**Kick-off: semi-automatic SMT taping machine**

Contract assemblers and component distributors need to put loose surface-mount parts back into carrier tape. They want a bench machine: an operator loads the pockets by hand, and the machine feeds, seals and winds.

**Must take**
- EIA-481 carrier, 8 to 72 mm wide, pockets up to 30 mm deep; sprocket holes 1.5 mm, pitch 4.0 mm, 1.75 mm from the edge.
- Reels of 178 and 330 mm, bore 13.0 mm +0.5/−0.2, up to 2.5 kg.
- Heat-activated cover tape on 76.2 mm cores, rolls up to 200 mm across and 1.3 kg. It needs 0.3 to 0.5 s of heat at up to 180 °C.

**Targets**
- The machine's cycle allows 6,000 parts an hour at 8 mm pocket pitch.
- Seals peel within EIA-481 limits.
- The operator changes tape width without tools or exchange parts.
- With full reels on, it stands unbolted on a 2,000 × 700 mm bench, under a shelf 650 mm above it.
- Two people can lift it: 60 kg at most without reels.
- The loading surface bears a leaning hand, 80 N.
- Surfaces within reach stay below 55 °C; fingers are kept from hot parts and nips.
- It has an emergency stop, and a power failure must not leave heat pressed on the tape.
- Metal that touches parts or tape is earthed against static.

Benches have 230 V, 50 Hz and shop air at 0.5 to 0.6 MPa. The machine runs whole shifts indoors, and its track is wiped daily with alcohol.

**Business**
We expect 150 a year, at a middle price: well below automatic machines, but sturdy. Our shop cuts, folds and machines metal in small batches. There is no money for moulds or press tools, and our deburring tumbler takes nothing over 300 mm.

---

**What the brief asks of the machine**

- 6,000 parts × 8 mm = 48 m of tape an hour, or 13.3 mm/s on average. With a 20 mm index that is 2,400 cycles an hour, 1.5 s each.
- The loads are small: 25 N of reel on each arm, 13 N of cover roll, an 80 N hand on the table. Alignment along the tape matters more than strength.
- A 30 mm pocket must hang free along the whole track.

**Track and width**

1. **One fixed and one moving rail.** Exchange tracks would need a set for each of eight standard widths, and the brief rules them out. Moving both rails about a centre line would shift the sprocket holes with every width. So the rear rail is fixed and carries the sprocket edge; wheel, hole counter and rear guide edge stay put.

2. **A screw moves the front rail.** It runs on two 12 mm rods, 370 mm apart, in 57 mm long ball bushes. A Tr20×4 screw drives it from a knob on the front slope. The groove goes from 73.4 to 8.0 mm, 65.4 mm in about 16 turns. A hand-turned clamp then squeezes the end of the base, so no locking thrust reaches the guides.

3. **Ledges carry the tape by its edges.** The rear ledge is 3.2 mm wide, the front one 2.0 mm, under a groove 1 mm high. The tape runs 26 mm above the deck. A 4.5 mm trough in the deck makes that 30.5 mm. A cap bridges the trough at the entry end and comes off for pockets over 25 mm.

**Pulling the tape without blocking the pockets**

4. **Pin wheel at the rear edge only.** A 12 mm shaft across the track would have its top 22.5 mm under the tape (57/2 − 6) and stop deeper pockets. Instead the front edge runs on an idle wheel with its own stub, which moves with the front rail.

5. **Wheel size.** 45 pins × 4 mm / π = 57.3 mm at the middle of the tape; less 0.3 mm of tape thickness, the rim is 57.0 mm. One hole is 8°, a 20 mm index 40°. The pins are separate, so that they can be turned and hardened.

6. **Drive.** The stepper gives about 0.6 N·m at speed: 0.6 / 0.0285 = 21 N at the tape. A polyurethane roller holds the tape on both wheels. Its cylinder pushes 78.5 mm² × 0.3 MPa = 23.6 N, which the arms turn into at most 23.6 × 65/77 = 20 N at the nip.

**Sealing in steps**

7. **Shoes, not hot wheels.** At 13.3 mm/s a hot wheel that touches over 2 mm gives 0.15 s of heat; the tape needs 0.3 s or more. Two 40 mm shoes press while the tape stands still. With a 20 mm index each spot is sealed twice.

8. **Cylinders pull from below.** A press above the track would stand in the way of hands and cover tape. A flat twin-rod cylinder hangs from each anvil and pulls its shoe down 6 mm. The force closes inside the head and does not load the rail. Two 10 mm bores with 6 mm rods give 100 mm² × 0.3 MPa = 30 N, about 24 N after friction. On a 40 × 0.5 mm rib that is 1.2 MPa.

9. **Heat stays in the shoe.** Each brass shoe has a 100 W cartridge, its own controller and a 260 °C thermal fuse. It hangs on a PEEK insulator, inside an aluminium guard that leaves 1.5 mm for the tape.

10. **Shoes shift sideways.** Seal lines for tapes up to 24 mm lie nearer the edges than those for 32 mm and up. Each head slides 4 mm on a fine screw. At the wide setting the two guards would meet at a groove of 11.6 mm, so the heads are reset before the track closes under 12 mm.

**Reels and cover roll**

11. **Take-up slips between felts.** A 15 N spring on two felts of 20 mm mean radius gives 2 × 0.3 × 15 × 0.02 = 0.18 N·m, below the winder's 0.6 N·m. The felts then make up for the change of speed from bare hub to full reel.

12. **Low take-up spindle.** At 158 mm above the bench it keeps the tape's climb low. A guide of 75 mm radius turns the tape up by 32°; the outer turns of a 330 mm reel climb more steeply. The price is bench clearance: a 330 mm reel needs 165 mm.

13. **Cover roll above the take-up.** Its brake is a spring and two felts, set by a thumb nut. A full take-up reel clears its discs by 35 mm.

**Base and cabinet**

14. **One 12 mm aluminium deck** locates the rod seats, screw seats and rear rail by dowels. Folded steel ends and sides carry it. The cabinet stands behind the track and holds feed motor and controls; it also carries the take-up and cover arms. A contactor feeds heaters, motors and valves. The stop button or a loss of mains drops it, and the valves at rest send air to lift shoes and roller.

**Making 150 a year**

- Deck, rails, rod and bearing seats, blocks: milled 6061, anodised or, where static asks for it, nickel-plated. The rails need no extrusion die.
- Base sides and cabinet: laser-cut, folded steel, powder-coated. Folded sheets of base and cabinet that are too long for the tumbler have brushed edges; the supply arm's are chamfered. The flat cabinet front, 420 mm high, has its edges brushed too. The cabinet's flat side, the mounting plate, the table support and the take-up arm are also over 300 mm and have the same.
- Tables, lips and exit guide: 304 sheet, which stands alcohol. The tables are too long for the tumbler, so their edges are brushed too.
- Shafts, spindles, hubs: turned.
- Wheel shroud, counter box and head plate covers: printed PA12, since moulds are ruled out.
- Bought: bearings, ball bushes, cylinders, valves, motors, heaters, sensors, controls.

**Assembly**

1. Hang guides, carriages and lead screw under the deck; add rib and valves.
2. Fit end plates with foot strips and supply arm, then the side plates.
3. Build each rail with its sealing head and mount it.
4. Fit bearings, wheels, roller, guides, sensors and tables.
5. Bolt on the cabinet; fit feet, controls and feed motor.
6. Mount spindles, chucks and cover roll.
7. Finish wiring and piping, fit the shoe guards and head plate covers, test earth and leaks, close the back.

**Check against the brief**

- Tape 8 to 72 mm: met, 8.0 to 73.4 mm.
- Pockets 30 mm: met with 0.5 mm to spare, but only with the trough cap off (two screws).
- Reels and cores: met; arbors 12.7 mm, core seat 75.8 mm, cover discs 229 mm, for bores from 12.8 mm, cores of 76.2 mm and rolls of 200 mm. A full reel, 25 N at 108 mm from the bearing, bends the 12 mm take-up spindle with 2,700 / 170 = 16 MPa, little for steel.
- 6,000 an hour: met by calculation. Index 0.2 s + strokes 0.2 s + heat 0.5 s = 0.9 s of the 1.5 s allowed. Index time to be tested.
- Heat: shoes reach 200 °C, where the tape needs up to 180 °C. Peel force: to be tested.
- Width without tools: partly missed. The knob sets every width, but moving the seal lines between tapes up to 24 mm and from 32 mm takes a 3 mm key on two lock screws. These must turn by hand, with knurled heads or levers; how those clear the guards has to be worked out. The trough cap's screws take a 2 mm key when the new tape has pockets over 25 mm; the cap needs a sunk catch that opens by hand. The cover roll's flange, the cover tape's guide collars and the pocket sensor would also need a key or spanner when the width changes, so the screws of flange and collars have knurled knobs, and the sensor has a knurled nut. On 8 mm tape the collars' screws are 5.3 + 0.3 + 6 = 11.6 mm apart, too near for two 12 mm knobs in line, so one collar is turned about 45° on its rod, toward the entry.
- Bench and shelf: met with 330 mm reels, 1,791 mm long, about 545 mm deep and 576 mm high, against 2,000, 700 and 650 mm. The feet must be screwed out 12 mm, which leaves only 5 mm under the take-up reel.
- Unbolted: met. The supply reel tips with 2.5 kg × 0.42 m = 1.05 kg·m; the machine, heavier on its left, resists with over 50 × 0.338 = 16.9 kg·m. On the left reel and cover roll tip with 0.91 + 1.3 × 0.21 = 1.18 kg·m; 50 kg outweigh that unless their centre lies within 24 mm of the left feet, and deck, rails and base are centred near the middle. A hand on the front table's edge tips with 80 N × 0.08 m = 6.4 N·m, against over 490 N × 0.171 m = 84 N·m.
- Mass: met, about 50 kg without reels, of 60 kg allowed.
- Leaning hand: to be tested. The 3 mm front table sags about 0.4 mm if its full length shares the load; 1.5 mm sheet would sag eight times as much. A hand on a corner bends it more.
- 55 °C: missed by estimate at the cover screws of the sealing heads, to be tested. With the shoes at 200 °C the guard is estimated at 48 °C, but a head plate that lay open on top at 58 °C; the shoe's screw heads there may be hotter. So a vented PA12 cover goes over each head plate and its screws, with 1.5 mm of air under it. It is 3 mm high, and 7 mm over the screws, which keeps it clear of the cover tape. The air passes about 23 W/m²K on to the cover, and the cover 10 W/m²K on to the room: at 25 °C that makes 25 + 23/33 × (58 − 25) = 48 °C outside, and 55 °C only with the plate at 68 °C. But the two steel screws in each cover carry the plate's 58 °C up to their heads, which lie open. They must be of nylon: 4.7 mm of it, through cover and head, passes 0.25 / 0.0047 = 53 W/m²K, which makes 25 + 53/63 × (58 − 25) = 53 °C. The cover may warm plate and guard, so all three are to be tested with the shoes at 200 °C. Guards enclose shoes and pins, and a bar covers the roller's nip.
- Emergency stop and power failure: partly missed, as it is met only while air is on. If air fails too, nothing lifts the shoes. Return springs must do it; their force, still to be worked out, comes off the 24 N of sealing, and air above 0.3 MPa must make it up. One regulator feeds shoes and roller, so the roller's force has to be worked out with it.
- Static: rails are earthed, but anodising would insulate them. Pieces that touch parts or tape, or hold the tables, wheels and tape guides, are therefore nickel-plated all over: rails, pressure block, bearing seats, guide post, and the cover discs with sleeve, hub, spindle seat and arm. Surface resistance is to be tested, above all at the cover discs, which are earthed only through their bushes, and the rear one through its bond.
- Supplies: met; the heaters run on 230 V, and the regulator brings 0.5 to 0.6 MPa down to 0.3 MPa.
- Alcohol: met on the track, as nickel and stainless steel stand it.
- Whole shifts: not shown. The life of cylinders, valves and roller at 2,400 cycles an hour has to be worked out from their makers' data.
- Price: not costed. Parts and shop hours at 150 a year must be added up before release.

The model that follows has no return springs, no lock screws that turn by hand, no catch on the trough cap and no nylon screws in the head plate covers yet; all must be in before its release.

design.py (build123d, millimetres) builds the pieces and their assembly, and ends with product, the parts list, where each made piece names the folder of its shop programs. Its other words: bodies: what moves as one, the first standing still; joins: how the copies of a body hold; joints: a tree, each at 0 in the pose drawn; stops: copies that meet at the end of a range; loops: pins that close a linkage; couples: gears, screws, belts and cables; springs: their two ends; cables: drawn only; order: each copy with the way it comes from, and how far; show: about six seconds of the product at work; along: threaded on before the wire is fixed; carries: the load of its use; yearly: how many are made in a year; spec: the ratings, loads, sizes and flows of such a product; drives: what moves each axis; tools: tool points with their payload; harnesses: wires and cables with their ends, holds and runs, cut to length. Part 1 of 9:

FILE: design.py
"""Semi-automatic SMT taping machine. Tape runs toward -x; the operator stands at -y."""
import math
from functools import cache

from build123d import *


# Screws: pitch, clearance hole, cap head, key
PITCH = {3: 0.5, 4: 0.7, 5: 0.8, 6: 1, 8: 1.25, 12: 1.75}
CLEAR = {3: 3.4, 4: 4.5, 5: 5.5, 6: 6.6}
CAP_D = {3: 5.5, 4: 7, 5: 8.5, 6: 10}
KEY = {3: 2.5, 4: 3, 5: 4, 6: 5}
HAND_D = {3: 12, 4: 16}  # knurled knobs, pressed on cap heads that are turned by hand
CLINCH = {3: (4.2, 6.3, 1.5), 4: (5.4, 7.9, 2)}  # clinch nuts: hole, body, height
M3_SINK = 3.5  # counterbore of an M3 cap screw
G18_D, G18_PITCH = 9.728, 0.907  # G1/8, ISO 228
RUN = 0.04  # taken off a shaft that turns or slides in its bore
TIGHT = 0.01  # taken off the seat of a bearing's outer ring, M7
FLAT_AT, SMALL_FLAT = 5, 3.5  # from the axis to the flat of a 12 and an 8 mm shaft
CLIP_ROOT, CLIP_W = 11.5, 1.1  # circlip groove of a 12 mm shaft, DIN 471
DOWEL_D, DOWEL_L = 4, 16  # ISO 2338
EDGE_BREAK = 0.3  # on the cut edges of sheets too long for the tumbler

# Base
BASE_X, BASE_Y = 368, 190  # half length, half depth
BASE_Z, BASE_H, SKIRT_H = 40, 88, 38
SLOPE = 30  # the shoulders lean in from the upright
DECK_Z = BASE_Z + BASE_H
DECK_X, DECK_Y, DECK_T = 361.5, 140, 12
UNDER_Z = DECK_Z - DECK_T
SIDE_T, SIDE_TOP_Y, SIDE_FOOT_Y = 2, 126, 155
END_T, END_TOP_X, END_FOOT_X, END_TOP_Y, END_FOOT_Y = 3, 344, 326, 124, 150
SEAM_X = -90  # the rear side is in two lengths
RIB_X, RIB_T = -95, 10
RIB_SCREWS_Y, RIB_FOOT_Y = (-115, 60, 110), 170
RIB_HOSE_HOLES = ((143, 55), (162, 55), (172, 24))  # y, height
RIB_SUPPLY_HOLE = (-179, 20)
WINDOW = (-288, -210, -116, 75)  # the cylinders and the heads' lead tubes reach through the deck here
SIDE_SCREW_Y = 133
FRONT_SCREWS_X, REAR_SCREWS_X, SHORT_SCREWS_X = (-300, -100, 100, 300), (-70, 130, 330), (-160, -110)
END_SCREW_X, END_SCREWS_Y = 353, (-117, 45, 110)
STRIP_X, STRIP_W, STRIP_T, LONG_STRIP_Y = 338, 60, 10, 230
STRIP_SCREWS_Y = {1: (-84, 84), -1: (-35, 84)}
CORNER_SCREW_X, CORNER_SCREW_Y = STRIP_X - 20, 179  # the rear side plate holds the right foot strip against the supply arm's moment
FEET_Y = {1: (-171, 171), -1: (-171, 213)}
FOOT_D, FOOT_STEM, PAD_T = 60, 12, 4
FOOT_H = 48  # the feet screw in 5 and out 12, which lifts a 330 take-up reel 5 clear of the bench
FOOT_FLATS, FOOT_FLATS_Z, FOOT_THREAD_Z, FOOT_LOCK_L = 10, (10.5, 17.5), 19, 12  # spanner flats, and the set screw that locks each foot
FOOT_CAP_D, FOOT_CAP_H, FOOT_CAP_ROOM, FOOT_CAP_FLANGE, FOOT_CAP_T, FOOT_CAP_SCREWS, FOOT_CAP_TURN = 20, 21, 15, 44, 3, (-16, 16), 40

# Track, for EIA-481 carrier tape; v is measured outward from a rail's inner face
TAPE_W, TAPE_MIN, TAPE_PLAY = 72, 8, 0.4
HOLE_PITCH, HOLE_EDGE = 4, 1.75
# The rails carry so much of the tape's edges. The front rail is closed until its wall meets the tape or its face the pockets, so a narrower flange lies wholly on the ledge.
TAPE_FLANGE, FRONT_FLANGE = 3, 1.8
LEDGE_W = {1: TAPE_FLANGE + TAPE_PLAY / 2, -1: FRONT_FLANGE + TAPE_PLAY / 2}
RAIL_W, RAIL_H, RAIL_X0, RAIL_X1 = 25, 27, -440, 400
RAIL_TOP = DECK_Z + RAIL_H
GROOVE_H, RAIL_LIFT = 1, 0.6
TAPE_Z = RAIL_TOP - GROOVE_H
REAR_Y = -6
FRONT_Y = REAR_Y - TAPE_W + TAPE_FLANGE + FRONT_FLANGE
LANE_Y = REAR_Y + TAPE_FLANGE - TAPE_W / 2
RAIL_BACK, RAIL_FRONT = REAR_Y + RAIL_W, FRONT_Y - RAIL_W
WIDTH_RANGE = (-1, TAPE_W + TAPE_PLAY - TAPE_MIN)  # the groove goes from 73.4 to 8
TRAVEL = WIDTH_RANGE[1] - WIDTH_RANGE[0]
POCKET_W, POCKET_H = 60, 30  # the largest pockets of EIA-481 tape this wide
TROUGH_Y, TROUGH_Z = [LANE_Y + s * (POCKET_W / 2 + 1) for s in (-1, 1)], TAPE_Z - POCKET_H - 0.5
TROUGH_CAP_SCREWS, TROUGH_CAP_R, TROUGH_CAP_PLAY = (-18, 18), 2 * END_T, 0.5
HOLE_V = TAPE_FLANGE - HOLE_EDGE
RAIL_SCREWS_X, RAIL_SCREW_V, RAIL_SINK = (-334, -140, 15, 170, 325), 11, 5.5
RAIL_DOWELS_X = (-322, 337)
NECK_W, NECK_SCREWS_V = 11, (9, 19)
TABLE_T, TABLE_X1 = 1.5, 388
FRONT_TABLE_T = 3  # it overhangs unpropped and bears a leaning hand
FRONT_TABLE_X0, FRONT_TABLE_W, REAR_TABLE_X0, REAR_TABLE_W = -138, 176.5, -84, 134
TABLE_SCREWS_X, TABLE_SCREW_V = (-76, 311), 16
TABLE_EDGE_SCREWS_X, TABLE_EDGE_V = range(-120, 321, 110), 9  # countersunk; they hold the front table down under a leaning hand
SUPPORT_X0, SUPPORT_X1, SUPPORT_Y, SUPPORT_FLANGE = -66, 333, 108, 20
SUPPORT_FOOT_X, SUPPORT_TOP_X, SUPPORT_HOLE = (31, 236), (-39, 301), 12
LIP_X, LIP_V, LIP_T, LIP_TAIL, LIP_SCREWS = 375, RAIL_W / 2, 1.5, 11, (-5, 5)
FLARE_X, FLARE_L, MOUTH_L, MOUTH_DROP = 389, 14, 8, 3  # the groove opens sideways and downward at its entry
HOLD_X, HOLD_L, HOLD_T, HOLD_SCREWS, HOLD_V = -347, 76, 1, (-28, 28), 15
PRESSURE_X, PRESSURE_W, PRESSURE_H, PRESSURE_R, PRESSURE_SCREWS_V = -189, 12, 8, 2, (9, 19)
PRESSURE_ROOM = 0.3  # the front rail passes under the block

# Width setting
LEAD_X, LEAD_Z, LEAD_D, LEAD_PITCH = -34, 96, 20, 4  # Tr20x4, ISO 2904
LEAD_PLAY, LEAD_FLANK = 0.25, math.tan(math.radians(15))
LEAD_ROOT_W = LEAD_PITCH / 2 + 2 * RUN - 2 * (LEAD_PITCH / 4 + LEAD_PLAY) * LEAD_FLANK
GUIDES_X, GUIDE_D, CARRIAGE_L = (-140, 230), 12, 57
CARRIAGE_Y = FRONT_Y - RAIL_W / 2
SEAT_W, SEAT_T, SEAT_DROP, SEAT_SCREWS, SEAT_SINK = 44, 10, 16, (-15, 15), 4.5
FRONT_SEAT_Y = CARRIAGE_Y + WIDTH_RANGE[0] - (CARRIAGE_L + SEAT_T) / 2
REAR_SEAT_Y = CARRIAGE_Y + WIDTH_RANGE[1] + (CARRIAGE_L + SEAT_T) / 2
LEAD_SEAT_Y = 32
THRUST_T = 3  # flange of the lead screw's bushes
LEAD_WAVE = (15, 10.2, 0.25, 0.8)  # the washer that takes up the screw's end float: outside, bore, thickness, height; 1.5 high when free
LEAD_Y = FRONT_SEAT_Y + SEAT_T / 2 + THRUST_T  # front end of the thread
LEAD_L = LEAD_SEAT_Y - SEAT_T / 2 - THRUST_T - LEAD_WAVE[3] - LEAD_Y
NUT_D, NUT_TIGHT, NUT_FLANGE, NUT_L, NUT_BLOCK_L = 28, 0.07, 4, 26, 20
NUT_Y = RAIL_FRONT - 8  # front of the nut block
NUT_BLOCK_W, NIPPLE_DROP = 36, 21
CARDAN_Y, YOKE_L, YOKE_BORE, YOKE_SCREW = -152, 20, 10, 15
KNOB_SEAT_T, KNOB_SEAT_SCREWS, KNOB_SCREW_H = 6, (-16, 16), 8
LOCK_X, LOCK_Z, LOCK_T, LOCK_SCREWS_X, LOCK_SCREW_Z = 369, 119.5, 16, (342, 358), 144
LOCK_D, LOCK_LUG, LOCK_THREAD_L = 8, 12, 16
JAW_X, JAW_T, JAW_Z = 340, 10, 117  # the lock's counter jaw runs in a slot of the deck
LOCK_Y = RAIL_FRONT - LOCK_T / 2

# Feed
PINS, WHEEL_X, TAPE_T = 45, -405, 0.3
WHEEL_D = round(PINS * HOLE_PITCH / math.pi - TAPE_T, 1)
WHEEL_Z = TAPE_Z - WHEEL_D / 2
WHEEL_HUB_D, WHEEL_SCREW_V, FEED_D = 21, 16, 12
WHEEL_STEPS = ((WHEEL_D, 5), (WHEEL_HUB_D, RAIL_W - 1), (16, RAIL_W))  # rim, hub and the nose that bears on the bearing
PIN_D, PIN_L, WHEEL_ROOM, ROLLER_ROOM = 1.5, 4, 7, 2
GROOVE_WALLS = {side: [(x, side * v) for x, v in ((RAIL_X1, WHEEL_ROOM), (FLARE_X, WHEEL_ROOM), (FLARE_X - FLARE_L, ledge), (RAIL_X0, ledge))] for side, ledge in LEDGE_W.items()}
WHEEL_ROOM_D, SHROUD_T, SHROUD_SCREWS = WHEEL_D + 4, 4, (-24, 24)
EXIT_GAP, EXIT_FLAT, EXIT_T, EXIT_SCREWS_V = 10, 10, 1.5, (11, 20)
EXIT_R, EXIT_WRAP = 75, 32
EXIT_X = WHEEL_X - EXIT_GAP - EXIT_FLAT / 2
REAR_BEARING_L, FRONT_BEARING_L, BEARING_WALL, BEARING_SEAT_W = 30, 16, 3, 52
BEARING_SCREWS, BEARING_SCREW_H, BEARING_SINK, BEARING_TOP = (-19, 19), 20.5, 11, RAIL_TOP - ROLLER_ROOM - WHEEL_Z
FEED_Y0, FEED_Y1, COUPLING_Y = REAR_Y + 0.5, 97, 86
HOOD_Y, HOOD_EDGE, HOOD_DROP, HOOD_T, HOOD_SCREWS = 44, 6, 42, 1, (-10, 10)  # guard of the coupling
ROLLER_D, ROLLER_CORE_D, ROLLER_L, ROLLER_Y = 30, 22, 80, -78
ROLLER_Z = TAPE_Z + ROLLER_D / 2
ROCK_X, ROCK_Z, ROCK_D, ROCK_Y0 = -328, 175, 12, -178
ARM_T = 8
NIP_X, NIP_T, NIP_Z, NIP_SCREWS_Z = -55, 8, (-16, 5), (-7.5, 1.5)  # guard of the roller's nip, from the rock shaft
ARMS_Y = (ROLLER_Y - 1 - ARM_T / 2, ROLLER_Y + ROLLER_L + 1 + ARM_T / 2)
POST_T, POSTS_Y, POST_SCREWS, BUSH_L = 12, (-119, 54.2), (-10, 10), 12
STOP_X, STOP_Z, STOP_D, STOP_Y0, STOP_GRIP = -10, -12, 6, -176, 4  # from the rock shaft
CRANK_Y, CRANK_R, CRANK_T, LIFT, CLEVIS_L = 44, 65, 3.8, 24, 24
PEN_Z, PEN_SHELF, PEN_SCREWS_Z = 109, 6, (133.5, 141.5)
LIFT_ANGLE = math.degrees(math.atan2(LIFT, CRANK_R))

# Sealing heads above the rails; v is measured outward from the seal's inner edge
HEAD_X = ROCK_X + CRANK_R
WIDE_SEAL, NARROW_SEAL = (3.9, 3.9), (3.1, 0.6)  # from the tape's rear and front edge to the seal's inner edge: tapes from 32 mm, as drawn, and tapes to 24 mm
OVERHANGS, NARROW_OVERHANGS = ([round(v - flange, 2) for v, flange in zip(seal, (TAPE_FLANGE, FRONT_FLANGE))] for seal in (WIDE_SEAL, NARROW_SEAL))
LEAST_OVERHANG, CROSS_TRAVEL = -1.6, 4  # of each head past its rail's inner face
RAM_V, RAM_Z, RAM_L, RAM_RODS, RAM_SCREWS, RAM_TAP = 14.5, DECK_Z + 1, 77, (-8, 8), (-16.5, 16.5), 10
HEAD_STROKE = 6
RAM_ROD_D, RAM_SOCKET, RAM_BUSH_D, RAM_BUSH_L = 6, 2, 8, 6  # the rods run in bushes of the anvil and stand in sockets of the head plate
ANVIL_L, ANVIL_V, ANVIL_H, ANVIL_HARD_V = 76, 20.5, 8, 7
ANVIL_MARGIN, ANVIL_TAIL_X = 0.15, (-12, 17)  # the anvil reaches inward past the rib; its tail carries the guard
ANVIL_Z = TAPE_Z - ANVIL_H
SLIDE_SLOT, SLIDE_PLAY, MID_OVERHANG = 6, 0.1, LEAST_OVERHANG + CROSS_TRAVEL / 2
SLIDE_V = RAM_V - MID_OVERHANG
TONGUE_W, TONGUE_H, SLIDE_LOCK_X, SLIDE_LOCK_V = 6, 1.3, 32, 12.5
KEYWAY_Z = TONGUE_H + 0.2 - ANVIL_H
ADJUSTER_X, ADJUSTER_Z, ADJUSTER_T, ADJUSTER_SCREWS, ADJUSTER_DROP = 29, ANVIL_Z + ANVIL_H / 2, 4, (-5, 5), 15
ADJUSTER_D, ADJUSTER_REACH, ADJUSTER_THREAD_L, ADJUSTER_NECK = 4, 13, 10, 17
WAVE_OD, WAVE_ID, WAVE_T, WAVE_HIGH = 14, 8.2, 0.15, 0.6  # the knob's friction washer, 1.08 high when free
SHOE_L, SHOE_V, SHOE_H, SHOE_SCREWS, RIB_W = 40, 10.5, 26, (-9, 9), 0.5
SHOE_SETBACK, TOE_H = 1.1, 4  # the shoe's body stands back from its rib, clear of the guard
SHOE_AXIS_V = (SHOE_SETBACK + SHOE_V) / 2
RIB_H, RIB_SLOPE = 3, 2
SHOE_Z = TAPE_Z + HEAD_STROKE
HEATER_H, FUSE_H, PROBE_H, HEATER_SCREW_X, FUSE_D, FUSE_L, PROBE_L = 8, 15, 21.5, 16, 4.5, 22, 12
INSULATOR_T, INSULATOR_L, INSULATOR_W, INSULATOR_SINK, INSULATOR_PLAY = 10, 25, 7, 1, 0.06  # it is let into shoe and head plate, and locates one on the other
HEAD_PLATE_X, HEAD_PLATE_V, HEAD_PLATE_T = (-25, 43), (0.3, 40), 6
LEAD_TUBE_AT, LEAD_TUBE_D, LEAD_TUBE_BORE, LEAD_TUBE_SEAT, LEAD_TUBE_L, LEAD_WINDOW, TIE_WINDOW = (-18, 33), 10, 7, 9, 92, (-28, -2), (-84, -75)  # it takes the leads down through the deck
HEAD_CLIP_X, HEAD_EARTHS_AT = -3.5, ((36, 33), (16, 21))  # under the head plate: the earth core's screw, and that of the strap to the shoe
SPRING_STACK_H = 1.1  # two disc springs, 1.4 high when free
HEAD_COVER_T, HEAD_COVER_H, HEAD_COVER_SCREWS = 1.5, 3, ((36, 12), (-20, 20))
HEAD_COVER_HUMP = (15.5, 20.5, 7)  # half length, far side and height of the hump over the screw heads
GUARD_T, GUARD_GAP, GUARD_LIFT, GUARD_SCREWS = 1, 1, 1.5, (-8, 12)  # its gap round the head plate, and over the anvil
GUARD_X, GUARD_V = ((low - GUARD_GAP - GUARD_T, high + GUARD_GAP + GUARD_T) for low, high in (HEAD_PLATE_X, HEAD_PLATE_V))
RAM_RETURN_Z = -47
HEAD_PLATE_Z = SHOE_Z + SHOE_H + INSULATOR_T - 2 * INSULATOR_SINK
RAM_ROD_TOP = HEAD_PLATE_Z + RAM_SOCKET - RAM_Z
GUARD_TOP, GUARD_VENT_D, GUARD_VENTS_Z = HEAD_PLATE_Z + HEAD_PLATE_T - TAPE_Z, 2.5, (10, 34)

# Cover tape guide, counter and pocket sensor, on the back of the rear rail
GUIDE_X, GUIDE_POST_T, GUIDE_SCREWS_Z, GUIDE_RODS_Z, GUIDE_ROD_L = -173, 12, (137, 147), (164, 183), 115
COVER_TAPE_W, GUIDE_COLLAR_L = 65.5, 6
GUIDE_COLLARS_Y = [LANE_Y + s * (COVER_TAPE_W + 0.3 + GUIDE_COLLAR_L) / 2 for s in (-1, 1)]
COUNTER_X, COUNTER_W, COUNTER_Z, COUNTER_H, COUNTER_T = -124.5, 35, 159, 37, 2
COUNTER_SCREWS, COUNTER_SCREW_Z, COUNTER_BLOCK_SCREWS, COUNTER_BACK, COUNTER_FRONT = (-13, 13), 140, ((-9, 17), (9, 17)), 23, -29
LIGHT_NOTCH_W, LIGHT_NOTCH_V = 6, 2.7
EYE_W, EYE_L, EYE_T, EYE_NOSE, EYE_SCREWS = 16, 18, 4.5, 3, ((-5, 6), (5, 6))  # the counter's emitter and receiver
EYE_ROOM, EYE_CABLE_ROOM, EYE_KEY_HOLE, COUNTER_BLOCK_T = 7, 4, 6.2, 9
SENSOR_X, SENSOR_Z, SENSOR_SEAT_T, SENSOR_ROD_Y, SENSOR_ROD_L, SENSOR_ROD_FLAT = -91, 138, 18, 8, 80, 3
SENSOR_SCREWS, SENSOR_ARM_Z, SENSOR_ARM_T, FIBRE_X, FIBRE_L, FIBRE_HEAD_H = (-8, 8), 207, 6, 4, 30, 4

# Supply arm and spindle; the arbors take the 13 mm bore of EIA-481 reels
ARBOR_D, DISC_T = 12.7, 3
SUPPLY_X, SUPPLY_Z, SUPPLY_TIP_Y, SUPPLY_DISC_D = 759.5, 399, -224, 176
BEAM_Y, BEAM_T, BEAM_Z, BEAM_H, UPRIGHT_W, BEAM_SEAM_Z, BEAM_EDGE = 77, 15, 30, 101.5, 91, 144.5, 3
ARM_FOOT_T, ARM_FOOT_W, ARM_FOOT_R = 16, 58, 5
ARM_FOOT_SCREWS = [(y, z) for y in (106, 136) for z in (58, 108)]
SUPPLY_HOUSING_L, SUPPLY_SCREWS, SUPPLY_HUB_L = 61, (-19, 19), 10.6
SUPPLY_HOUSING_Y = BEAM_Y - SUPPLY_HOUSING_L
HUB_SCREW_R, FELT_T = 14, 3
DRAG_R, DRAG_D, DRAG_L, DRAG_GIVE = 19.5, 7, 10, 2  # the supply reel's brake: a felt on a sprung plunger
DRAG_SPRING_D, DRAG_WIRE, DRAG_COILS, DRAG_SPRING_FREE, DRAG_SPRING_L = 6.5, 0.6, 9, 22, 14
DRAG_SPRING_AT, DRAG_TAIL_D, DRILL_POINT = FELT_T + DRAG_L, 5, 0.3

# Take-up arm and spindle
TAKEUP_X, TAKEUP_Z, TAKEUP_TILT, TAKEUP_TIP_Y, TAKEUP_DISC_D, TAKEUP_DISC_Y = -701, 158, -14, -205, 100, 21
TAKEUP_W, TAKEUP_T, TAKEUP_HOUSING_L, TAKEUP_SCREWS = 70, 10, 56, (-24, 24)
TAKEUP_ROOT_SCREWS = ((255, 22), (262, -22), (298, -17))  # along and across the arm
TAKEUP_BEARINGS, WINDER_SCREW_AT, CUP_AT, CUP_D, CUP_FLOOR, CUP_SCREW_AT = (0, 18), 33, 42, 36, 3, 49  # from the housing's nose
TAKEUP_HUB_L, TAKEUP_HUB_SCREW, HUB_NOSE_D = 42, 24, 16
CHASE_X, CHASE_W, CHASE_DEEP, CHASE_R = (22, 243), 4.5, 5, 20  # groove for the winder's cable in the arm's upper edge

# Reel chucks, from the back of the toothed plate toward the operator
CHUCK_Y, CHUCK_ROOT_D, CHUCK_TIP_R, CHUCK_TOOTH_W, CHUCK_TEETH = -33, 150, 93, 30, 6
CHUCK_DISC_D, CHUCK_DISC_T, CHUCK_SCREW_R, SLEEVE_D = 86, 10, 35, 22
CHUCK_SPRING_L, CHUCK_RING_D, CHUCK_RING_L = 38, 38, 15
CHUCK_GIVE, CHUCK_FLANGE_D, CHUCK_FLANGE_T, CHUCK_HUB_D, CHUCK_HUB_L = 6, 30, 2, 28, 20
CHUCK_PIN_D, CHUCK_PIN_L, CHUCK_PIN_AT, CHUCK_SLOT_W, CHUCK_SLOT_R = 2.5, 6, 29, 3, 7.5  # the pin that makes the plate turn with the sleeve
CHUCK_TRAVEL = CHUCK_SPRING_L - CHUCK_HUB_L
CHUCK_SPRING_D, CHUCK_WIRE, CHUCK_COILS, CHUCK_SPRING_FREE = 33, 1.8, 5, 62
CHUCK_RING_AT = DISC_T + CHUCK_DISC_T + CHUCK_SPRING_L
CHUCK_SCREW_AT = CHUCK_RING_AT + CHUCK_RING_L / 2

# Cover tape holder
COVER_X, COVER_Z, COVER_DISC_D, COVER_CORE_D = -550, 434.5, 229, 75.8  # for 3 inch cores
COVER_ARM_T, COVER_ROOT_SCREWS, COVER_SEAT_L, COVER_SEAT_SCREWS, COVER_CLAMP_AT = 10, (110, 160), 28, (-12.5, 12.5), 21
COVER_GAP, COVER_HUB_D, COVER_HUB_L, COVER_SLEEVE_D, COVER_SLEEVE_L = 32, 70, 44, 50, 104
COVER_REAR_Y, COVER_FRONT_Y = REAR_Y + DISC_T, REAR_Y - COVER_GAP
COVER_PRESSER_T, COVER_SPRING_L, COVER_TIP_Y, COVER_SCREW_R, COVER_HUB_SCREW = 8, 27, -181, 30, 36
COVER_SPRING_D, COVER_WIRE, COVER_COILS, COVER_SPRING_FREE, COVER_THREAD_L = 15, 1.4, 6, 36, 55
COVER_SPIGOT_D, CORE_SEAT_L, COVER_SET_SCREW, COVER_SKIRT_L, BRAKE_DISC_D = 36, 5, 10, 6, 45
GRIP_CORD, GRIP_AT, GRIP_GROOVE_W, GRIP_ROOT_D = 2, 2.2, 2.65, 72.6  # the O-ring that grips the core, from the rear disc
CORE_RIB_T, CORE_RIB_FLAT, CORE_RIB_L, CORE_RIB_TOE, CORE_RIB_SINK, CORE_RIB_SCREW_R = 6, 7, 31, 3, 1.5, 31.5
RIB_ROOMS = ((40, 15), (33.5, 29))  # in the hub: radius, depth
COVER_SHUT = COVER_FRONT_Y + CORE_SEAT_L - REAR_Y  # the front disc then grips the 5.3 mm cover of 8 mm tape
COVER_PRESSER_Y = COVER_REAR_Y - COVER_SLEEVE_L - FELT_T
COVER_COLLAR_Y = COVER_REAR_Y + FELT_T + 5
COVER_NUT_Y = COVER_PRESSER_Y - COVER_PRESSER_T - COVER_SPRING_L

# Cabinet
CAB_X0, CAB_W, CAB_Y, CAB_D, CAB_H = -466, 292, 121, 174, 420
CAB_T, CAB_FRONT_T, CAB_FLANGE, BACK_T, BACK_PLAY = 1.5, 4, 18, 2, 0.5
CAB_X1, CAB_IN_Y, SHELL_D = CAB_X0 + CAB_W, CAB_Y + CAB_FRONT_T, CAB_D - CAB_FRONT_T
CAB_DECK_SCREWS_X = (-335, -265, -195)
CAB_COVER_SCREWS_Z, CAB_COVER_SCREW_Y = (110, 390), 280
CAB_SIDE_GROMMETS = ((165, 58), (155, 95))  # y, z
TAKEUP_NOSE_Y = CAB_IN_Y - TAKEUP_HOUSING_L
BACK_COVER_Y = CAB_Y + CAB_D - CAB_T - BACK_PLAY
# Controls on the cabinet's front, as x and z
HMI_AT, PIDS_AT, ESTOP_AT, START_AT, FRONT_GROMMET_AT = (-258, 388), ((-358, 368), (-421, 368)), (-215, 280), (-275, 280), (-295, 190)
# Touch panel and buttons sit on a plate that comes off to the front; the power supply's screws are reached through its opening
PANEL_X, PANEL_Z, PANEL_T = (-333, -181), (247, 458), 4
PANEL_OPENING = ((-298, 253), (-195, 253), (-195, 325), (-186, 334), (-186, 441), (-329.5, 441), (-329.5, 334), (-298, 334))
PANEL_SCREWS_AT, PANEL_Y = [(x, z) for x in (-326, -188) for z in (254, 451)], CAB_Y - PANEL_T
PANEL_CLIP_PITCH, AMPLIFIER_AT, AMPLIFIER_L, AMPLIFIER_SCREWS = 64, (-225, 202), 64, (-37, 37)
DECK_STUD_AT, STUD_L, STUD_FLANGE, TOOTHED_T, LUG_T = (-235, 62), 10, 1, 0.5, 0.8
# The inlet and its earth stud, high on the left wall, and the terminals' stud, on the floor, lie open behind the back cover and clear of the plates' way out
INLET_Y, INLET_Z, INLET_STUD_AT, FLOOR_STUD_AT = 255, 415, (265, 345), (-410, 236)
# Mounting plate and what it carries, as x and z
MOUNT_PILLARS_AT, PILLAR_L, MOUNT_T = ((-437, 303), (-342, 432), (-437, 186), (-196, 78)), 60, 4
MOUNT_OUTLINE = ((-445, 156), (-348, 156), (-348, 78), (-210, 78), (-210, 70), (-186, 70), (-186, 150), (-208, 150), (-208, 338), (-186, 338), (-186, 441), (-351, 441), (-351, 420), (-325, 420),
                 (-325, 338), (-445, 338))
# The relays have a plate of their own, behind which the feed motor comes straight out
RELAY_PLATE_X, RELAY_PLATE_Z, RELAY_PILLARS_AT = (-445, -349.5), (62, 153), ((-397, 69), (-368, 144))
PILLARS_AT = MOUNT_PILLARS_AT + RELAY_PILLARS_AT
MOUNT_Y = CAB_IN_Y + PILLAR_L + MOUNT_T
DIN_H, TOP_RAIL_AT, TOP_RAIL_L, LOW_RAIL_AT, LOW_RAIL_L = 7.5, (-349, 246), 186, (-309, 112), 78
DIN_LIP, END_CLIP_W, ENTRY_DROP, PARTITION_T = 5.5, 6, 12, 2
MAINS_ROW = ("Rail terminal-1", "Rail terminal-2", "Earth terminal-1", "Rail terminal-3", "Rail terminal-4", "Earth terminal-2", "Earth terminal-3")
SENSOR_POLES, SENSOR_PITCH, SENSOR_TIERS, TIER_DROP = 4, 6.2, ((55, 22), (41, 34), (27, 46)), 7  # 0 V, 24 V and signal: each tier's height, and its depth from the rail
# Units on the rails: width, height, depth, height of the nose, depth of the shoulders, poles
BREAKER, CONTACTOR, TERMINAL = (35.6, 85, 68, 45, 44, 2), (45, 58, 73, 34.8, 51, 5), (5.2, 48, 42, 33.4, 31.5, 1)
PSU_AT, SSRS_AT, DRIVER_AT, DRIVER_SCREWS = (-251.5, 392), ((-421, 104), (-373, 104)), (-231, 241), (-55, 55)
DUCTS_AT, DUCT_L, DUCT_W, DUCT_H, DUCT_SLOT, DUCT_PITCH, DUCT_SCREWS = ((-323, 325), (-323, 168)), 212.5, 25, 60, 7.5, 12.5, (-90, 90)
BOARD_AT, BOARD_W, BOARD_H, BOARD_R, BOARD_T, BOARD_LIFT = (-227, 112), 80, 50, 2, 1.6, 12
BOARD_HOLES = [(x, y) for x in (-36, 36) for y in (-21, 21)]

# Air and controls on the base
GAUGE_X, DIAL_X, SLOPE_MID = 285, -160, 28.5
REGULATOR_AT, AIR_INLET_AT, PEDAL_AT = (-128, 80), (-90, 88), (80, 66)  # y, z
VALVE_X, VALVES_Y = 305, (-20, 100)
FITTING_L, BRANCH_H, BRANCH_ARM, TEES_AT, TEE_ARM, TEE_HOLE = 16.7, 18, 19, ((-235, 102), (-305, 113)), 17, 7.5
SUPPLY_LINE_Y, FILTER_X, FILTER_D, FILTER_L, FILTER_FOOT_T, FILTER_SCREWS = -130, 95, 18, 53, 2, ((-10, -15), (10, -15))

# Cable clips
CABLE_CLIP_T, CABLE_CLIP_REACH, HEAD_LOOM_D, RAIL_LOOM_D, TIE_MOUNT_H, SKIRT_TIE_Z = 0.6, 9, 4, 5, 4.5, 60
PLUGS_AT, PLUG_CLIPS, PLUG_DROP = ((-168, 72, -35), (-185, -30, 0)), 48, 9  # each head's plugs lie under the deck between two clips: x, y, heading
DECK_EARTH_AT = (-125, 70)
CLIP_LINER, RAIL_EARTH_X, RAIL_EARTH_Z = 1, -219, 134

# Roller cylinder
PEN_BORE = 10  # piston diameter
PEN_STROKE = 25  # stroke
PEN_TUBE = 11.3  # barrel diameter
PEN_D = 15  # end caps' diameter
PEN_CAP = 11  # end caps' length
PEN_BE = 12  # nose thread
PEN_BP = 1.25  # its pitch
PEN_BF = 12  # its length
PEN_ROD = 4  # rod diameter
PEN_WF = 16  # shoulder to the rod's thread, drawn in
PEN_KK = 4  # rod thread
PEN_PITCH = 0.7  # its pitch
PEN_AM = 12  # its length
PEN_SW = 3  # rod's spanner flats
PEN_PIVOT = 73  # shoulder to the rear pivot, with the stroke
PEN_EW = 8  # rear eye's width
PEN_CD = 4  # rear pivot's hole
PEN_EYE = 6  # rear eye's radius
PEN_PORT = 5  # port thread's outside diameter

# Feed motor, NEMA 23
STEPPER_S = 56.4  # side of the square flange
STEPPER_L = 56  # body length behind the flange's face
STEPPER_P = 47.14  # pitch of the four screw holes
STEPPER_HOLE = 5.1  # screw hole
STEPPER_DEEP = 5  # depth of the screw hole
STEPPER_PILOT = 38.1  # centring boss's diameter
STEPPER_PH = 1.6  # centring boss's height
STEPPER_D = 8  # shaft diameter
STEPPER_SL = 21  # shaft's length from the flange's face
STEPPER_FLAT = 7.5  # from the flat to the shaft's far side
STEPPER_CUT = 8  # width of the cut that makes the flat
STEPPER_CL = 15  # length of the flat
STEPPER_FRONT = 5  # front end cap's thickness
STEPPER_REAR = 14  # rear end cap's thickness
STEPPER_CH = 4  # chamfer of the four corners
STEPPER_HEAD = 4.8  # room cut in the corners for screw heads, radius
STEPPER_WIRE = 1.5  # lead's outer diameter

# Take-up gear motor
WINDER_D = 28  # gearbox diameter
WINDER_MOTOR = 27.7  # motor diameter
WINDER_GEAR = 33  # gearbox length
WINDER_CAN = 38  # motor length behind it
WINDER_SHAFT = 6  # shaft diameter
WINDER_FLAT = 5.5  # shaft thickness at the flat
WINDER_CUT = 12  # length of the flat
WINDER_E = 16  # shaft length from the front face
WINDER_BOSS = 16  # centring boss diameter
WINDER_BH = 2  # centring boss height
WINDER_PCD = 22  # bolt circle
WINDER_N = 4  # tapped holes
WINDER_MS = 3  # thread of the holes
WINDER_DEEP = 5  # depth of the holes

# Linear ball bush
BALLBUSH_SHAFT = 12  # shaft diameter (h6, hardened)
BALLBUSH_D = 21  # outer diameter
BALLBUSH_L = 57  # length
BALLBUSH_SPAN = 46  # over the retaining ring grooves
BALLBUSH_RING = 1.3  # groove width
BALLBUSH_ROOT = 20  # groove diameter

# Cartridge heater
HEATER_D = 6.5  # rod diameter, made 0.02 to 0.06 under
HEATER_L = 40  # rod length
HEATER_WIRE = 1.6  # lead diameter over its glass fibre sleeve
HEATER_STUB = 2  # stiff length of the leads

# Touch panel
HMI_W = 140  # front frame, width
HMI_H = 116  # front frame, height
HMI_CW = 123  # cut-out, width
HMI_CH = 99  # cut-out, height
HMI_FRONT = 6  # frame's height over the panel
HMI_BACK = 35  # depth behind the panel's front face
HMI_VW = 95  # screen, width
HMI_VH = 54  # screen, height

# Logic controller
PLC_W = 90  # width
PLC_H = 100  # height
PLC_D = 75  # depth in all
PLC_BEHIND = 5  # how far the housing reaches behind the rail's front face
PLC_RAIL = 35  # rail width

# Temperature controller
PID_W = 48  # width of the front
PID_H = 48  # height of the front
PID_FRONT = 11  # how far the front stands over the panel
PID_BODY_W = 44.4  # width of the body
PID_BODY_H = 44.4  # height of the body
PID_DEPTH = 84  # body behind the panel's front, without the terminals
PID_CATCH = 26  # from the panel's back to the clamp's barbs
PID_TALL = 11  # height of the upper digits
PID_ROWS = 6  # screw terminals in a column, of two
PID_PITCH = 6.2  # terminal to terminal

# Solid state relay
SSR_L = 60  # length
SSR_W = 45  # width
SSR_H = 23  # height
SSR_BASE = 3  # metal base's thickness
SSR_PITCH = 47.6  # between the two mounting holes
SSR_HOLE = 4.5  # mounting hole, and slot at the other end
SSR_TY = 12.7  # terminals, from the middle line
SSR_M1 = 4  # mains terminal screws, M
SSR_M2 = 3  # control terminal screws, M

# Power supply
PSU_L = 129  # length
PSU_W = 97  # width
PSU_H = 30  # height
PSU_HOLES = [[-52.5, -38.5], [-52.5, 38.5], [52.5, -38.5], [52.5, 38.5]]  # threaded holes in the base, x and y
PSU_THREAD = 3  # their thread
PSU_SCREW_IN = 2  # how deep a screw may enter the base
PSU_ENDS = 7  # screw terminals
PSU_PITCH = 9.5  # terminals, centre to centre
PSU_STEP = 17  # length of the terminals' end
PSU_VENTS = [12, 10]  # ventilation holes along and across
PSU_VENT_X = -8.5  # middle of the ventilation holes

# Solenoid valve
VALVE_D = 9.728  # thread of the supply and the outlets, G1/8, major diameter
VALVE_DE = 9.728  # thread of the exhausts, G1/8, major diameter
VALVE_DEEP = 8  # thread depth
VALVE_BODY = 60  # length of the metal body
VALVE_TALL = 27  # the body, from port face to port face
VALVE_W = 18  # thickness
VALVE_OUTLETS = [-9.5, 9.5]  # outlets A and B along x
VALVE_SUPPLY = 0  # supply P along x
VALVE_EXHAUSTS = [-16, 16]  # exhausts R and S along x
VALVE_BORE, VALVE_WAY, VALVE_SHIFT = 8, 3.5, 8  # spool bore, drillings from the ports, spool's travel
VALVE_LANDS, VALVE_LAND_W = (-19.25, -4.75, 12.75, 27.25), 2.5  # at rest, the supply is open to the outlet by the coil
VALVE_PILOT = 12  # length of the pilot block by the coil
VALVE_COVER = 5  # length of the block at the other end
VALVE_COIL = 26  # coil, length and height
VALVE_COILS = [1]  # coils: 1 at +x, -1 at -x
VALVE_HOLE = 3.3  # mounting hole
VALVE_HX = 8  # mounting holes, each side of the middle
VALVE_HY = -9.0  # mounting holes, from the spool's axis towards the outlets; negative towards the supply

# Emergency stop
ESTOP_D = 22  # threaded body in the hole
ESTOP_COLLAR = 29.5  # collar diameter
ESTOP_COLLAR_H = 11  # collar height
ESTOP_HEAD = 40  # mushroom head diameter
ESTOP_HEAD_H = 19  # head height
ESTOP_RISE = 39  # head's top above the panel
ESTOP_TRAVEL = 5  # travel to the latch
ESTOP_PANEL = 2  # panel thickness that it is drawn for
ESTOP_MAX_PANEL = 5  # thickest panel
ESTOP_NUT = 29  # fixing ring diameter
ESTOP_NUT_H = 6  # fixing ring height
ESTOP_DEEP = 47  # depth behind the panel's front
ESTOP_BLOCK_W = 10  # width of one contact block
ESTOP_BLOCK_L = 38  # length of the contact blocks
ESTOP_BLOCKS = 2  # contact blocks side by side
ESTOP_SCREW = 5.5  # head of a terminal screw

# Start button
START_BEZEL = 29.5  # bezel diameter
START_BEZEL_H = 11  # bezel height
START_THREAD = 22  # barrel thread, major diameter
START_BUTTON = 22.5  # button diameter
START_TRAVEL = 4  # button travel
START_PANEL = 2  # panel thickness for which the nut is drawn
START_BLOCKS = [-10, 0]  # x of each contact block's middle
START_BLOCK_L = 40  # contact block length, along y
START_DEPTH = 52  # depth behind the panel's front

# Mains inlet, IEC 60320 C14
INLET_W = 50  # overall width
INLET_H = 51.5  # overall height
INLET_CORE = 31  # width of the flange without its screw lugs
INLET_T = 3  # flange thickness
INLET_CUT_W = 27.5  # cut-out width
INLET_CUT_H = 47.5  # cut-out height
INLET_CUT_R = 2  # largest corner radius of the cut-out
INLET_SCREWS = [-20, 20]  # screws from the middle, along x
INLET_SCREW = 3.4  # screw hole, countersunk for M3
INLET_INLET_Y = -13.5  # middle of the inlet from the middle of the cut-out
INLET_FUSE_Y = 0.3  # middle of the fuse drawer
INLET_SWITCH_Y = 14  # middle of the switch
INLET_TILT = 9  # the rocker's tilt to either side
INLET_BEHIND = 24  # depth of the body behind the panel's outside
INLET_TAB = 4.8  # tab width, 0.8 thick
INLET_TAB_L = 8  # tab length

# Pedal socket
PEDAL_RING = 2  # pins on the circle
PEDAL_PC = 7.6  # pins' circle
PEDAL_PIND = 2  # pin diameter
PEDAL_THREAD = 16  # thread, pitch 1 mm
PEDAL_FRONT = 11.5  # from the panel's back to the front end
PEDAL_FLANGE = 19  # flange diameter
PEDAL_FT = 2.5  # flange thickness
PEDAL_REAR = 16  # diameter behind the flange
PEDAL_BACK = 7.5  # from the panel's back to the insert's end
PEDAL_CUP = 4.5  # length of the solder cups
PEDAL_L = 23.5  # length overall
PEDAL_INSIDE = 13.2  # bore for the plug
PEDAL_NUT = 18  # nut across flats
PEDAL_NUTT = 2  # nut thickness

# Thumb screw, DIN 464
THUMB_D = 4  # thread diameter, major
THUMB_PITCH = 0.7  # thread pitch, coarse
THUMB_L = 20  # length under the head or collar
THUMB_HEAD = 16  # head diameter
THUMB_K = 3.5  # height of the knurled disc
THUMB_H = 9.5  # height over the seat, with the collar
THUMB_COLLAR = 8  # collar diameter; hidden in the disc in the low form
THUMB_N = 46  # grooves of the knurl

# Ways that a piece's z can point
UP, DOWN, RIGHT, LEFT = Rot(0, 0, 0), Rot(180, 0, 0), Rot(0, 90, 0), Rot(0, -90, 0)
FRONT = Rot(90, 0, 0)
BACK = Rot(0, 0, 180) * FRONT
RISING, SINKING = (Align.CENTER, Align.CENTER, Align.MIN), (Align.CENTER, Align.CENTER, Align.MAX)
SIN, COS, TAN = (f(math.radians(SLOPE)) for f in (math.sin, math.cos, math.tan))


def at(way, *points):
    """Places at the points, with z turned that way."""
    return [Pos(*point) * way for point in points]


def around(radius, count, z=0, start=0):
    """Points on a bolt circle."""
    return [(radius * math.cos(a), radius * math.sin(a), z) for a in (math.radians(start + 360 * k / count) for k in range(count))]


def on(frames, places):
    """The same places in each of several frames."""
    return [frame * place for frame in frames for place in places]


def both_rails(x, z=0):
    """Frames on the inner faces of the rear and the front rail, with y outward."""
    return [Pos(x, REAR_Y, z), Pos(x, FRONT_Y, z) * Rot(0, 0, 180)]


def on_slope(x, up):
    """A place on the front shoulder, so far up from its lower edge, with z outward."""
    return Pos(x, -BASE_Y + up * SIN, BASE_Z + SKIRT_H + up * COS) * Rot(90 - SLOPE, 0, 0)


def on_panel(spot, y=CAB_Y):
    return Pos(spot[0], y, spot[1]) * FRONT


def on_mount(spot, lift=0):
    return Pos(spot[0], MOUNT_Y + lift, spot[1]) * BACK


def row(middle, *widths):
    """Spots of units that stand side by side."""
    return [(middle[0] - sum(widths) / 2 + sum(widths[:k]) + width / 2, middle[1]) for k, width in enumerate(widths)]


def block(x0, x1, y0, y1, z0, z1, mode=Mode.ADD):
    with Locations(((x0 + x1) / 2, (y0 + y1) / 2, (z0 + z1) / 2)):
        Box(abs(x1 - x0), abs(y1 - y0), abs(z1 - z0), mode=mode)


def drill(places, d, depth):
    with Locations(*places):
        Cylinder(d / 2, depth, align=SINKING, mode=Mode.SUBTRACT)


def tap(places, m, depth):
    """Blind threads, with the tap drill three pitches deeper."""
    drill(places, m, depth)
    drill(places, m - PITCH[m], depth + 3 * PITCH[m])


def ream(places, d, depth):
    """Blind reamed holes, drilled a little deeper."""
    pilot = (d - (0.1 if d <= 4 else 0.2)) / 2
    section = outline([(0, 0), (d / 2, 0), (d / 2, -depth), (pilot, -depth), (pilot, -depth - 1), (0, -depth - 1 - 0.6 * pilot)], Plane.XZ)
    hole = revolve(section, Axis.Z, mode=Mode.PRIVATE)
    with Locations(*places):
        add(hole, mode=Mode.SUBTRACT)


def counterbore(places, m, depth, sink):
    drill(places, CLEAR[m], depth)
    drill(places, CAP_D[m] + (0.5 if m == 3 else 1), sink)


def countersink(places, m, depth):
    drill(places, CLEAR[m], depth)
    with Locations(*places):
        Cone(m / 2, 1.12 * m, 0.62 * m, align=SINKING, mode=Mode.SUBTRACT)


def lead_in(places, bore, width):
    with Locations(*places):
        Cone(bore / 2 - 0.5, bore / 2 + width, width + 0.5, align=SINKING, mode=Mode.SUBTRACT)


def bearing_bore(places, outer, width):
    drill(places, outer - TIGHT, width)
    lead_in(places, outer - TIGHT, 0.5)


def outline(points, plane=Plane.XY):
    """A sketch through the corners; a third number rounds that corner."""
    corners = [p[:2] for p in points]
    turn = sum(a[0] * b[1] - b[0] * a[1] for a, b in zip(corners, corners[1:] + corners[:1]))
    with BuildSketch(plane) as sketch:
        Polygon(*(corners if turn > 0 else corners[::-1]), align=None)
        for x, y, radius in (p for p in points if len(p) == 3):
            fillet(sketch.vertices().sort_by_distance((x, y, 0))[0], radius)
    return sketch.sketch


def stepped(start, *steps, bore=0, ends=(0.5, 0.5)):
    """Half section of a turned piece: from z = start, each step is a diameter and the z where it ends. Both ends are chamfered."""
    points, z = [], start
    for d, end in steps:
        points += [(d / 2, z), (d / 2, end)]
        z = end
    (r0, _), (r1, _), (c0, c1) = points[0], points[-1], ends
    first = [(r0 - c0, start), (r0, start + c0)] if c0 else points[:1]
    last = [(r1, z - c1), (r1 - c1, z)] if c1 else points[-1:]
    return outline([(bore / 2, start), *first, *points[1:-1], *last, (bore / 2, z)], Plane.XZ)


def folded(points, t, radius, plane):
    """Section of bent sheet: one face runs through the points, and the metal lies to their left."""
    corners = [Vector(*p) for p in points]
    ways = [(b - a).normalized() for a, b in zip(corners, corners[1:])]
    near, far = [], []
    for corner, a, b in zip(corners, ways[:1] + ways, ways + ways[-1:]):
        across = corner + Vector(-a.Y - b.Y, a.X + b.X) * (t / (1 + a.dot(b)))
        turn = a.cross(b).Z
        radii = ((), ()) if abs(turn) < 1e-9 else ((radius + t,), (radius,)) if turn > 0 else ((radius,), (radius + t,))
        near.append((corner.X, corner.Y, *radii[0]))
        far.append((across.X, across.Y, *radii[1]))
    return outline(near + far[::-1], plane)


def break_edges(part, t):
    """Both sides of a folded sheet's cut rim, as brushing leaves them; laser and brake work to the piece before it is brushed."""
    rim = [edge for face in part.faces().filter_by(GeomType.PLANE) if face.area < t * face.outer_wire().length / 2 for edge in face.edges()]
    chamfer([edge for edge in rim if rim.count(edge) == 1], EDGE_BREAK)


def break_rim(part, across):
    """The same on a flat piece, whose faces lie square to this axis."""
    chamfer([edge for face in part.faces().filter_by(across) for edge in face.outer_wire().edges()], EDGE_BREAK)


def shoulder_y(height, inset=0):
    """Half depth of the base at a height on its sloping shoulder."""
    return BASE_Y - (height - SKIRT_H) * TAN - inset / COS


def flank(inset, low, high):
    """Corners of the base's rear flank, moved inward, from bottom to top."""
    return [(BASE_Y - inset, low, 2), (BASE_Y - inset, SKIRT_H - inset * math.tan(math.radians(SLOPE / 2)), 2), (shoulder_y(high, inset), high, 2)]


def d_bore(play):
    """Section of a bore for a 12 mm shaft with a flat."""
    with BuildSketch() as sketch:
        Circle(6 + play)
        with Locations((0, -FLAT_AT - play)):
            Rectangle(12, 2, align=(Align.CENTER, Align.MAX), mode=Mode.SUBTRACT)
    return sketch.sketch


def ring(outer, bore, length, edge=0):
    with BuildPart() as part:
        revolve(stepped(0, (outer, length), bore=bore, ends=(edge, edge)), Axis.Z)
    return part.part


# Frames of the sub-assemblies
KNOB_UP = (CARDAN_Y + BASE_Y) * SIN + (LEAD_Z - BASE_Z - SKIRT_H) * COS
KNOB_DEPTH = (CARDAN_Y + BASE_Y) * COS - (LEAD_Z - BASE_Z - SKIRT_H) * SIN  # from the slope in to the universal joint
KNOB, GAUGE, DIAL = on_slope(LEAD_X, KNOB_UP), on_slope(GAUGE_X, SLOPE_MID), on_slope(DIAL_X, SLOPE_MID)
SCREW_YOKE = Pos(LEAD_X, CARDAN_Y, LEAD_Z) * BACK * Rot(0, 0, -90)
KNOB_YOKE = KNOB * Pos(0, 0, -KNOB_DEPTH)
ROD_SEATS = [Pos(x, y, LEAD_Z) for x in GUIDES_X for y in (FRONT_SEAT_Y, REAR_SEAT_Y)]

SCREW_SEATS = [Pos(LEAD_X, y, LEAD_Z) for y in (FRONT_SEAT_Y, LEAD_SEAT_Y)]
SEAT_DOWELS = on(ROD_SEATS + SCREW_SEATS, [Pos(0, 0, UNDER_Z - LEAD_Z)])
RAIL_DOWELS = [Pos(x, REAR_Y + RAIL_SCREW_V, DECK_Z) for x in RAIL_DOWELS_X]
TABLE_TOPS = ((1, REAR_Y, RAIL_TOP + TABLE_T), (-1, FRONT_Y, RAIL_TOP + FRONT_TABLE_T))  # side, inner edge, top face
LIPS = [Pos(LIP_X, y + side * LIP_V, RAIL_TOP) for side, y, _ in TABLE_TOPS]
TROUGH_CAP = Pos(END_SCREW_X, LANE_Y, DECK_Z)
FOOT_CAP = Pos(-STRIP_X, FEET_Y[-1][1], BASE_Z + CAB_T) * Rot(0, 0, FOOT_CAP_TURN)
NIPPLE = Pos(LEAD_X, NUT_Y + NUT_BLOCK_L / 2, LEAD_Z - NIPPLE_DROP) * DOWN
PIN_WHEEL = Pos(WHEEL_X, REAR_Y, WHEEL_Z) * BACK
PIN_HOLES = [Rot(0, 0, 90 + k * 360 / PINS) * Pos(WHEEL_D / 2, 0, HOLE_V) * RIGHT for k in range(PINS)]
HEADS = [rail * Pos(0, -overhang) for rail, overhang in zip(both_rails(HEAD_X), OVERHANGS)]
ADJUSTERS = [Pos(HEAD_X + side * ADJUSTER_X, y, ADJUSTER_Z) * outward for side, y, outward in ((1, RAIL_BACK, BACK), (-1, RAIL_FRONT, FRONT))]
SLIDE_LOCKS = on(both_rails(HEAD_X, TAPE_Z), [Pos(-SLIDE_LOCK_X, SLIDE_LOCK_V)])
ANVIL_TAP = Pos(ADJUSTER_X, ANVIL_V, -ANVIL_H / 2) * BACK
GUARD_SEATS = at(BACK, *[(x, GUARD_V[1], -ANVIL_H / 2) for x in GUARD_SCREWS])
ANVILS, HEAD_PLATES = (on(HEADS, [Pos(0, 0, z)]) for z in (TAPE_Z, HEAD_PLATE_Z))
POSTS = [Pos(ROCK_X, y, ROCK_Z) for y in POSTS_Y]
ROLLER_ARMS = [Pos(ROCK_X, y, ROCK_Z) for y in ARMS_Y]
PEN = Pos(HEAD_X, CRANK_Y, PEN_Z)
STEPPER = Pos(WHEEL_X, CAB_IN_Y, WHEEL_Z) * FRONT * Rot(0, 0, 90)
COUNTER, SENSOR = Pos(COUNTER_X, RAIL_BACK, COUNTER_Z), Pos(SENSOR_X, RAIL_BACK, SENSOR_Z)
SENSOR_ARM = Pos(SENSOR_X, RAIL_BACK + SENSOR_ROD_Y, SENSOR_ARM_Z)
SUPPLY = Pos(SUPPLY_X, 0, SUPPLY_Z) * BACK  # z is the machine's y
DRAG = SUPPLY * Pos(0, DRAG_R, DISC_T + SUPPLY_HUB_L)
TAKEUP = Pos(TAKEUP_X, 0, TAKEUP_Z) * BACK * Rot(0, 0, -TAKEUP_TILT)
TAKEUP_NOSE = TAKEUP * Pos(0, 0, TAKEUP_NOSE_Y)
TAKEUP_ARM = Pos(TAKEUP_X, CAB_IN_Y, TAKEUP_Z) * FRONT * Rot(0, 0, TAKEUP_TILT)
WINDER = TAKEUP_NOSE * Pos(0, 0, CUP_AT + CUP_FLOOR) * DOWN
CHUCKS = [Pos(SUPPLY_X, CHUCK_Y, SUPPLY_Z) * FRONT * Rot(0, 0, -90), Pos(TAKEUP_X, CHUCK_Y, TAKEUP_Z) * FRONT * Rot(0, 0, 90 + TAKEUP_TILT)]
CABINET = Pos(CAB_X0, CAB_IN_Y, BASE_Z)
REGULATOR = Pos(BASE_X - END_T, *REGULATOR_AT) * RIGHT
PEDAL = Pos(END_T - BASE_X, *PEDAL_AT) * LEFT
AIR_INLET = Pos(-BASE_X, *AIR_INLET_AT) * LEFT
VALVES = [Pos(VALVE_X, y, UNDER_Z) * Rot(0, 0, -90) * DOWN for y in VALVES_Y]
RAIL_SCREWS_AT = [(x + s * (length / 2 - 10), z) for (x, z), length in ((TOP_RAIL_AT, TOP_RAIL_L), (LOW_RAIL_AT, LOW_RAIL_L)) for s in (-1, 1)]
TOP_ROW = row(TOP_RAIL_AT, END_CLIP_W, BREAKER[0], CONTACTOR[0], PLC_W, END_CLIP_W)
LOW_ROW = row(LOW_RAIL_AT, END_CLIP_W, *[TERMINAL[0]] * len(MAINS_ROW), PARTITION_T, SENSOR_POLES * SENSOR_PITCH, END_CLIP_W)
*TERMINALS_AT, PARTITION_AT, SENSOR_TERMINALS_AT = LOW_ROW[1:-1]
PANEL_CLIPS = on([on_panel(HMI_AT)], [Rot(0, 0, turn) * Pos((HMI_CW - 1) / 2, s * PANEL_CLIP_PITCH / 2, 0) for turn in (0, 180) for s in (-1, 1)])
PSU_SCREWS_AT = [(PSU_AT[0] + x, PSU_AT[1] + z) for x, z in PSU_HOLES]
RELAY_SCREWS_AT, DRIVER_SCREWS_AT = [(x, z + s * SSR_PITCH / 2) for x, z in SSRS_AT for s in (-1, 1)], [(DRIVER_AT[0], DRIVER_AT[1] + z) for z in DRIVER_SCREWS]
RELAYS = [on_mount(spot) * Rot(0, 0, -90) for spot in SSRS_AT]
DUCT_SCREWS_AT = [(x + along, z) for x, z in DUCTS_AT for along in DUCT_SCREWS]
PLATE_EARTH_AT = (-438, 146)
BOARD_SCREWS_AT = [(BOARD_AT[0] + x, BOARD_AT[1] + z) for x, z in BOARD_HOLES]
STEPPER_SCREWS_AT = [(WHEEL_X + a * STEPPER_P / 2, WHEEL_Z + b * STEPPER_P / 2) for a in (-1, 1) for b in (-1, 1)]


def on_cover_axis(y):
    """A place on the cover tape spindle, with z toward the operator."""
    return Pos(COVER_X, y, COVER_Z) * FRONT


FEED_BEARINGS = at(BACK, *[(WHEEL_X, RAIL_BACK + y, WHEEL_Z) for y in (0, REAR_BEARING_L - 8)])
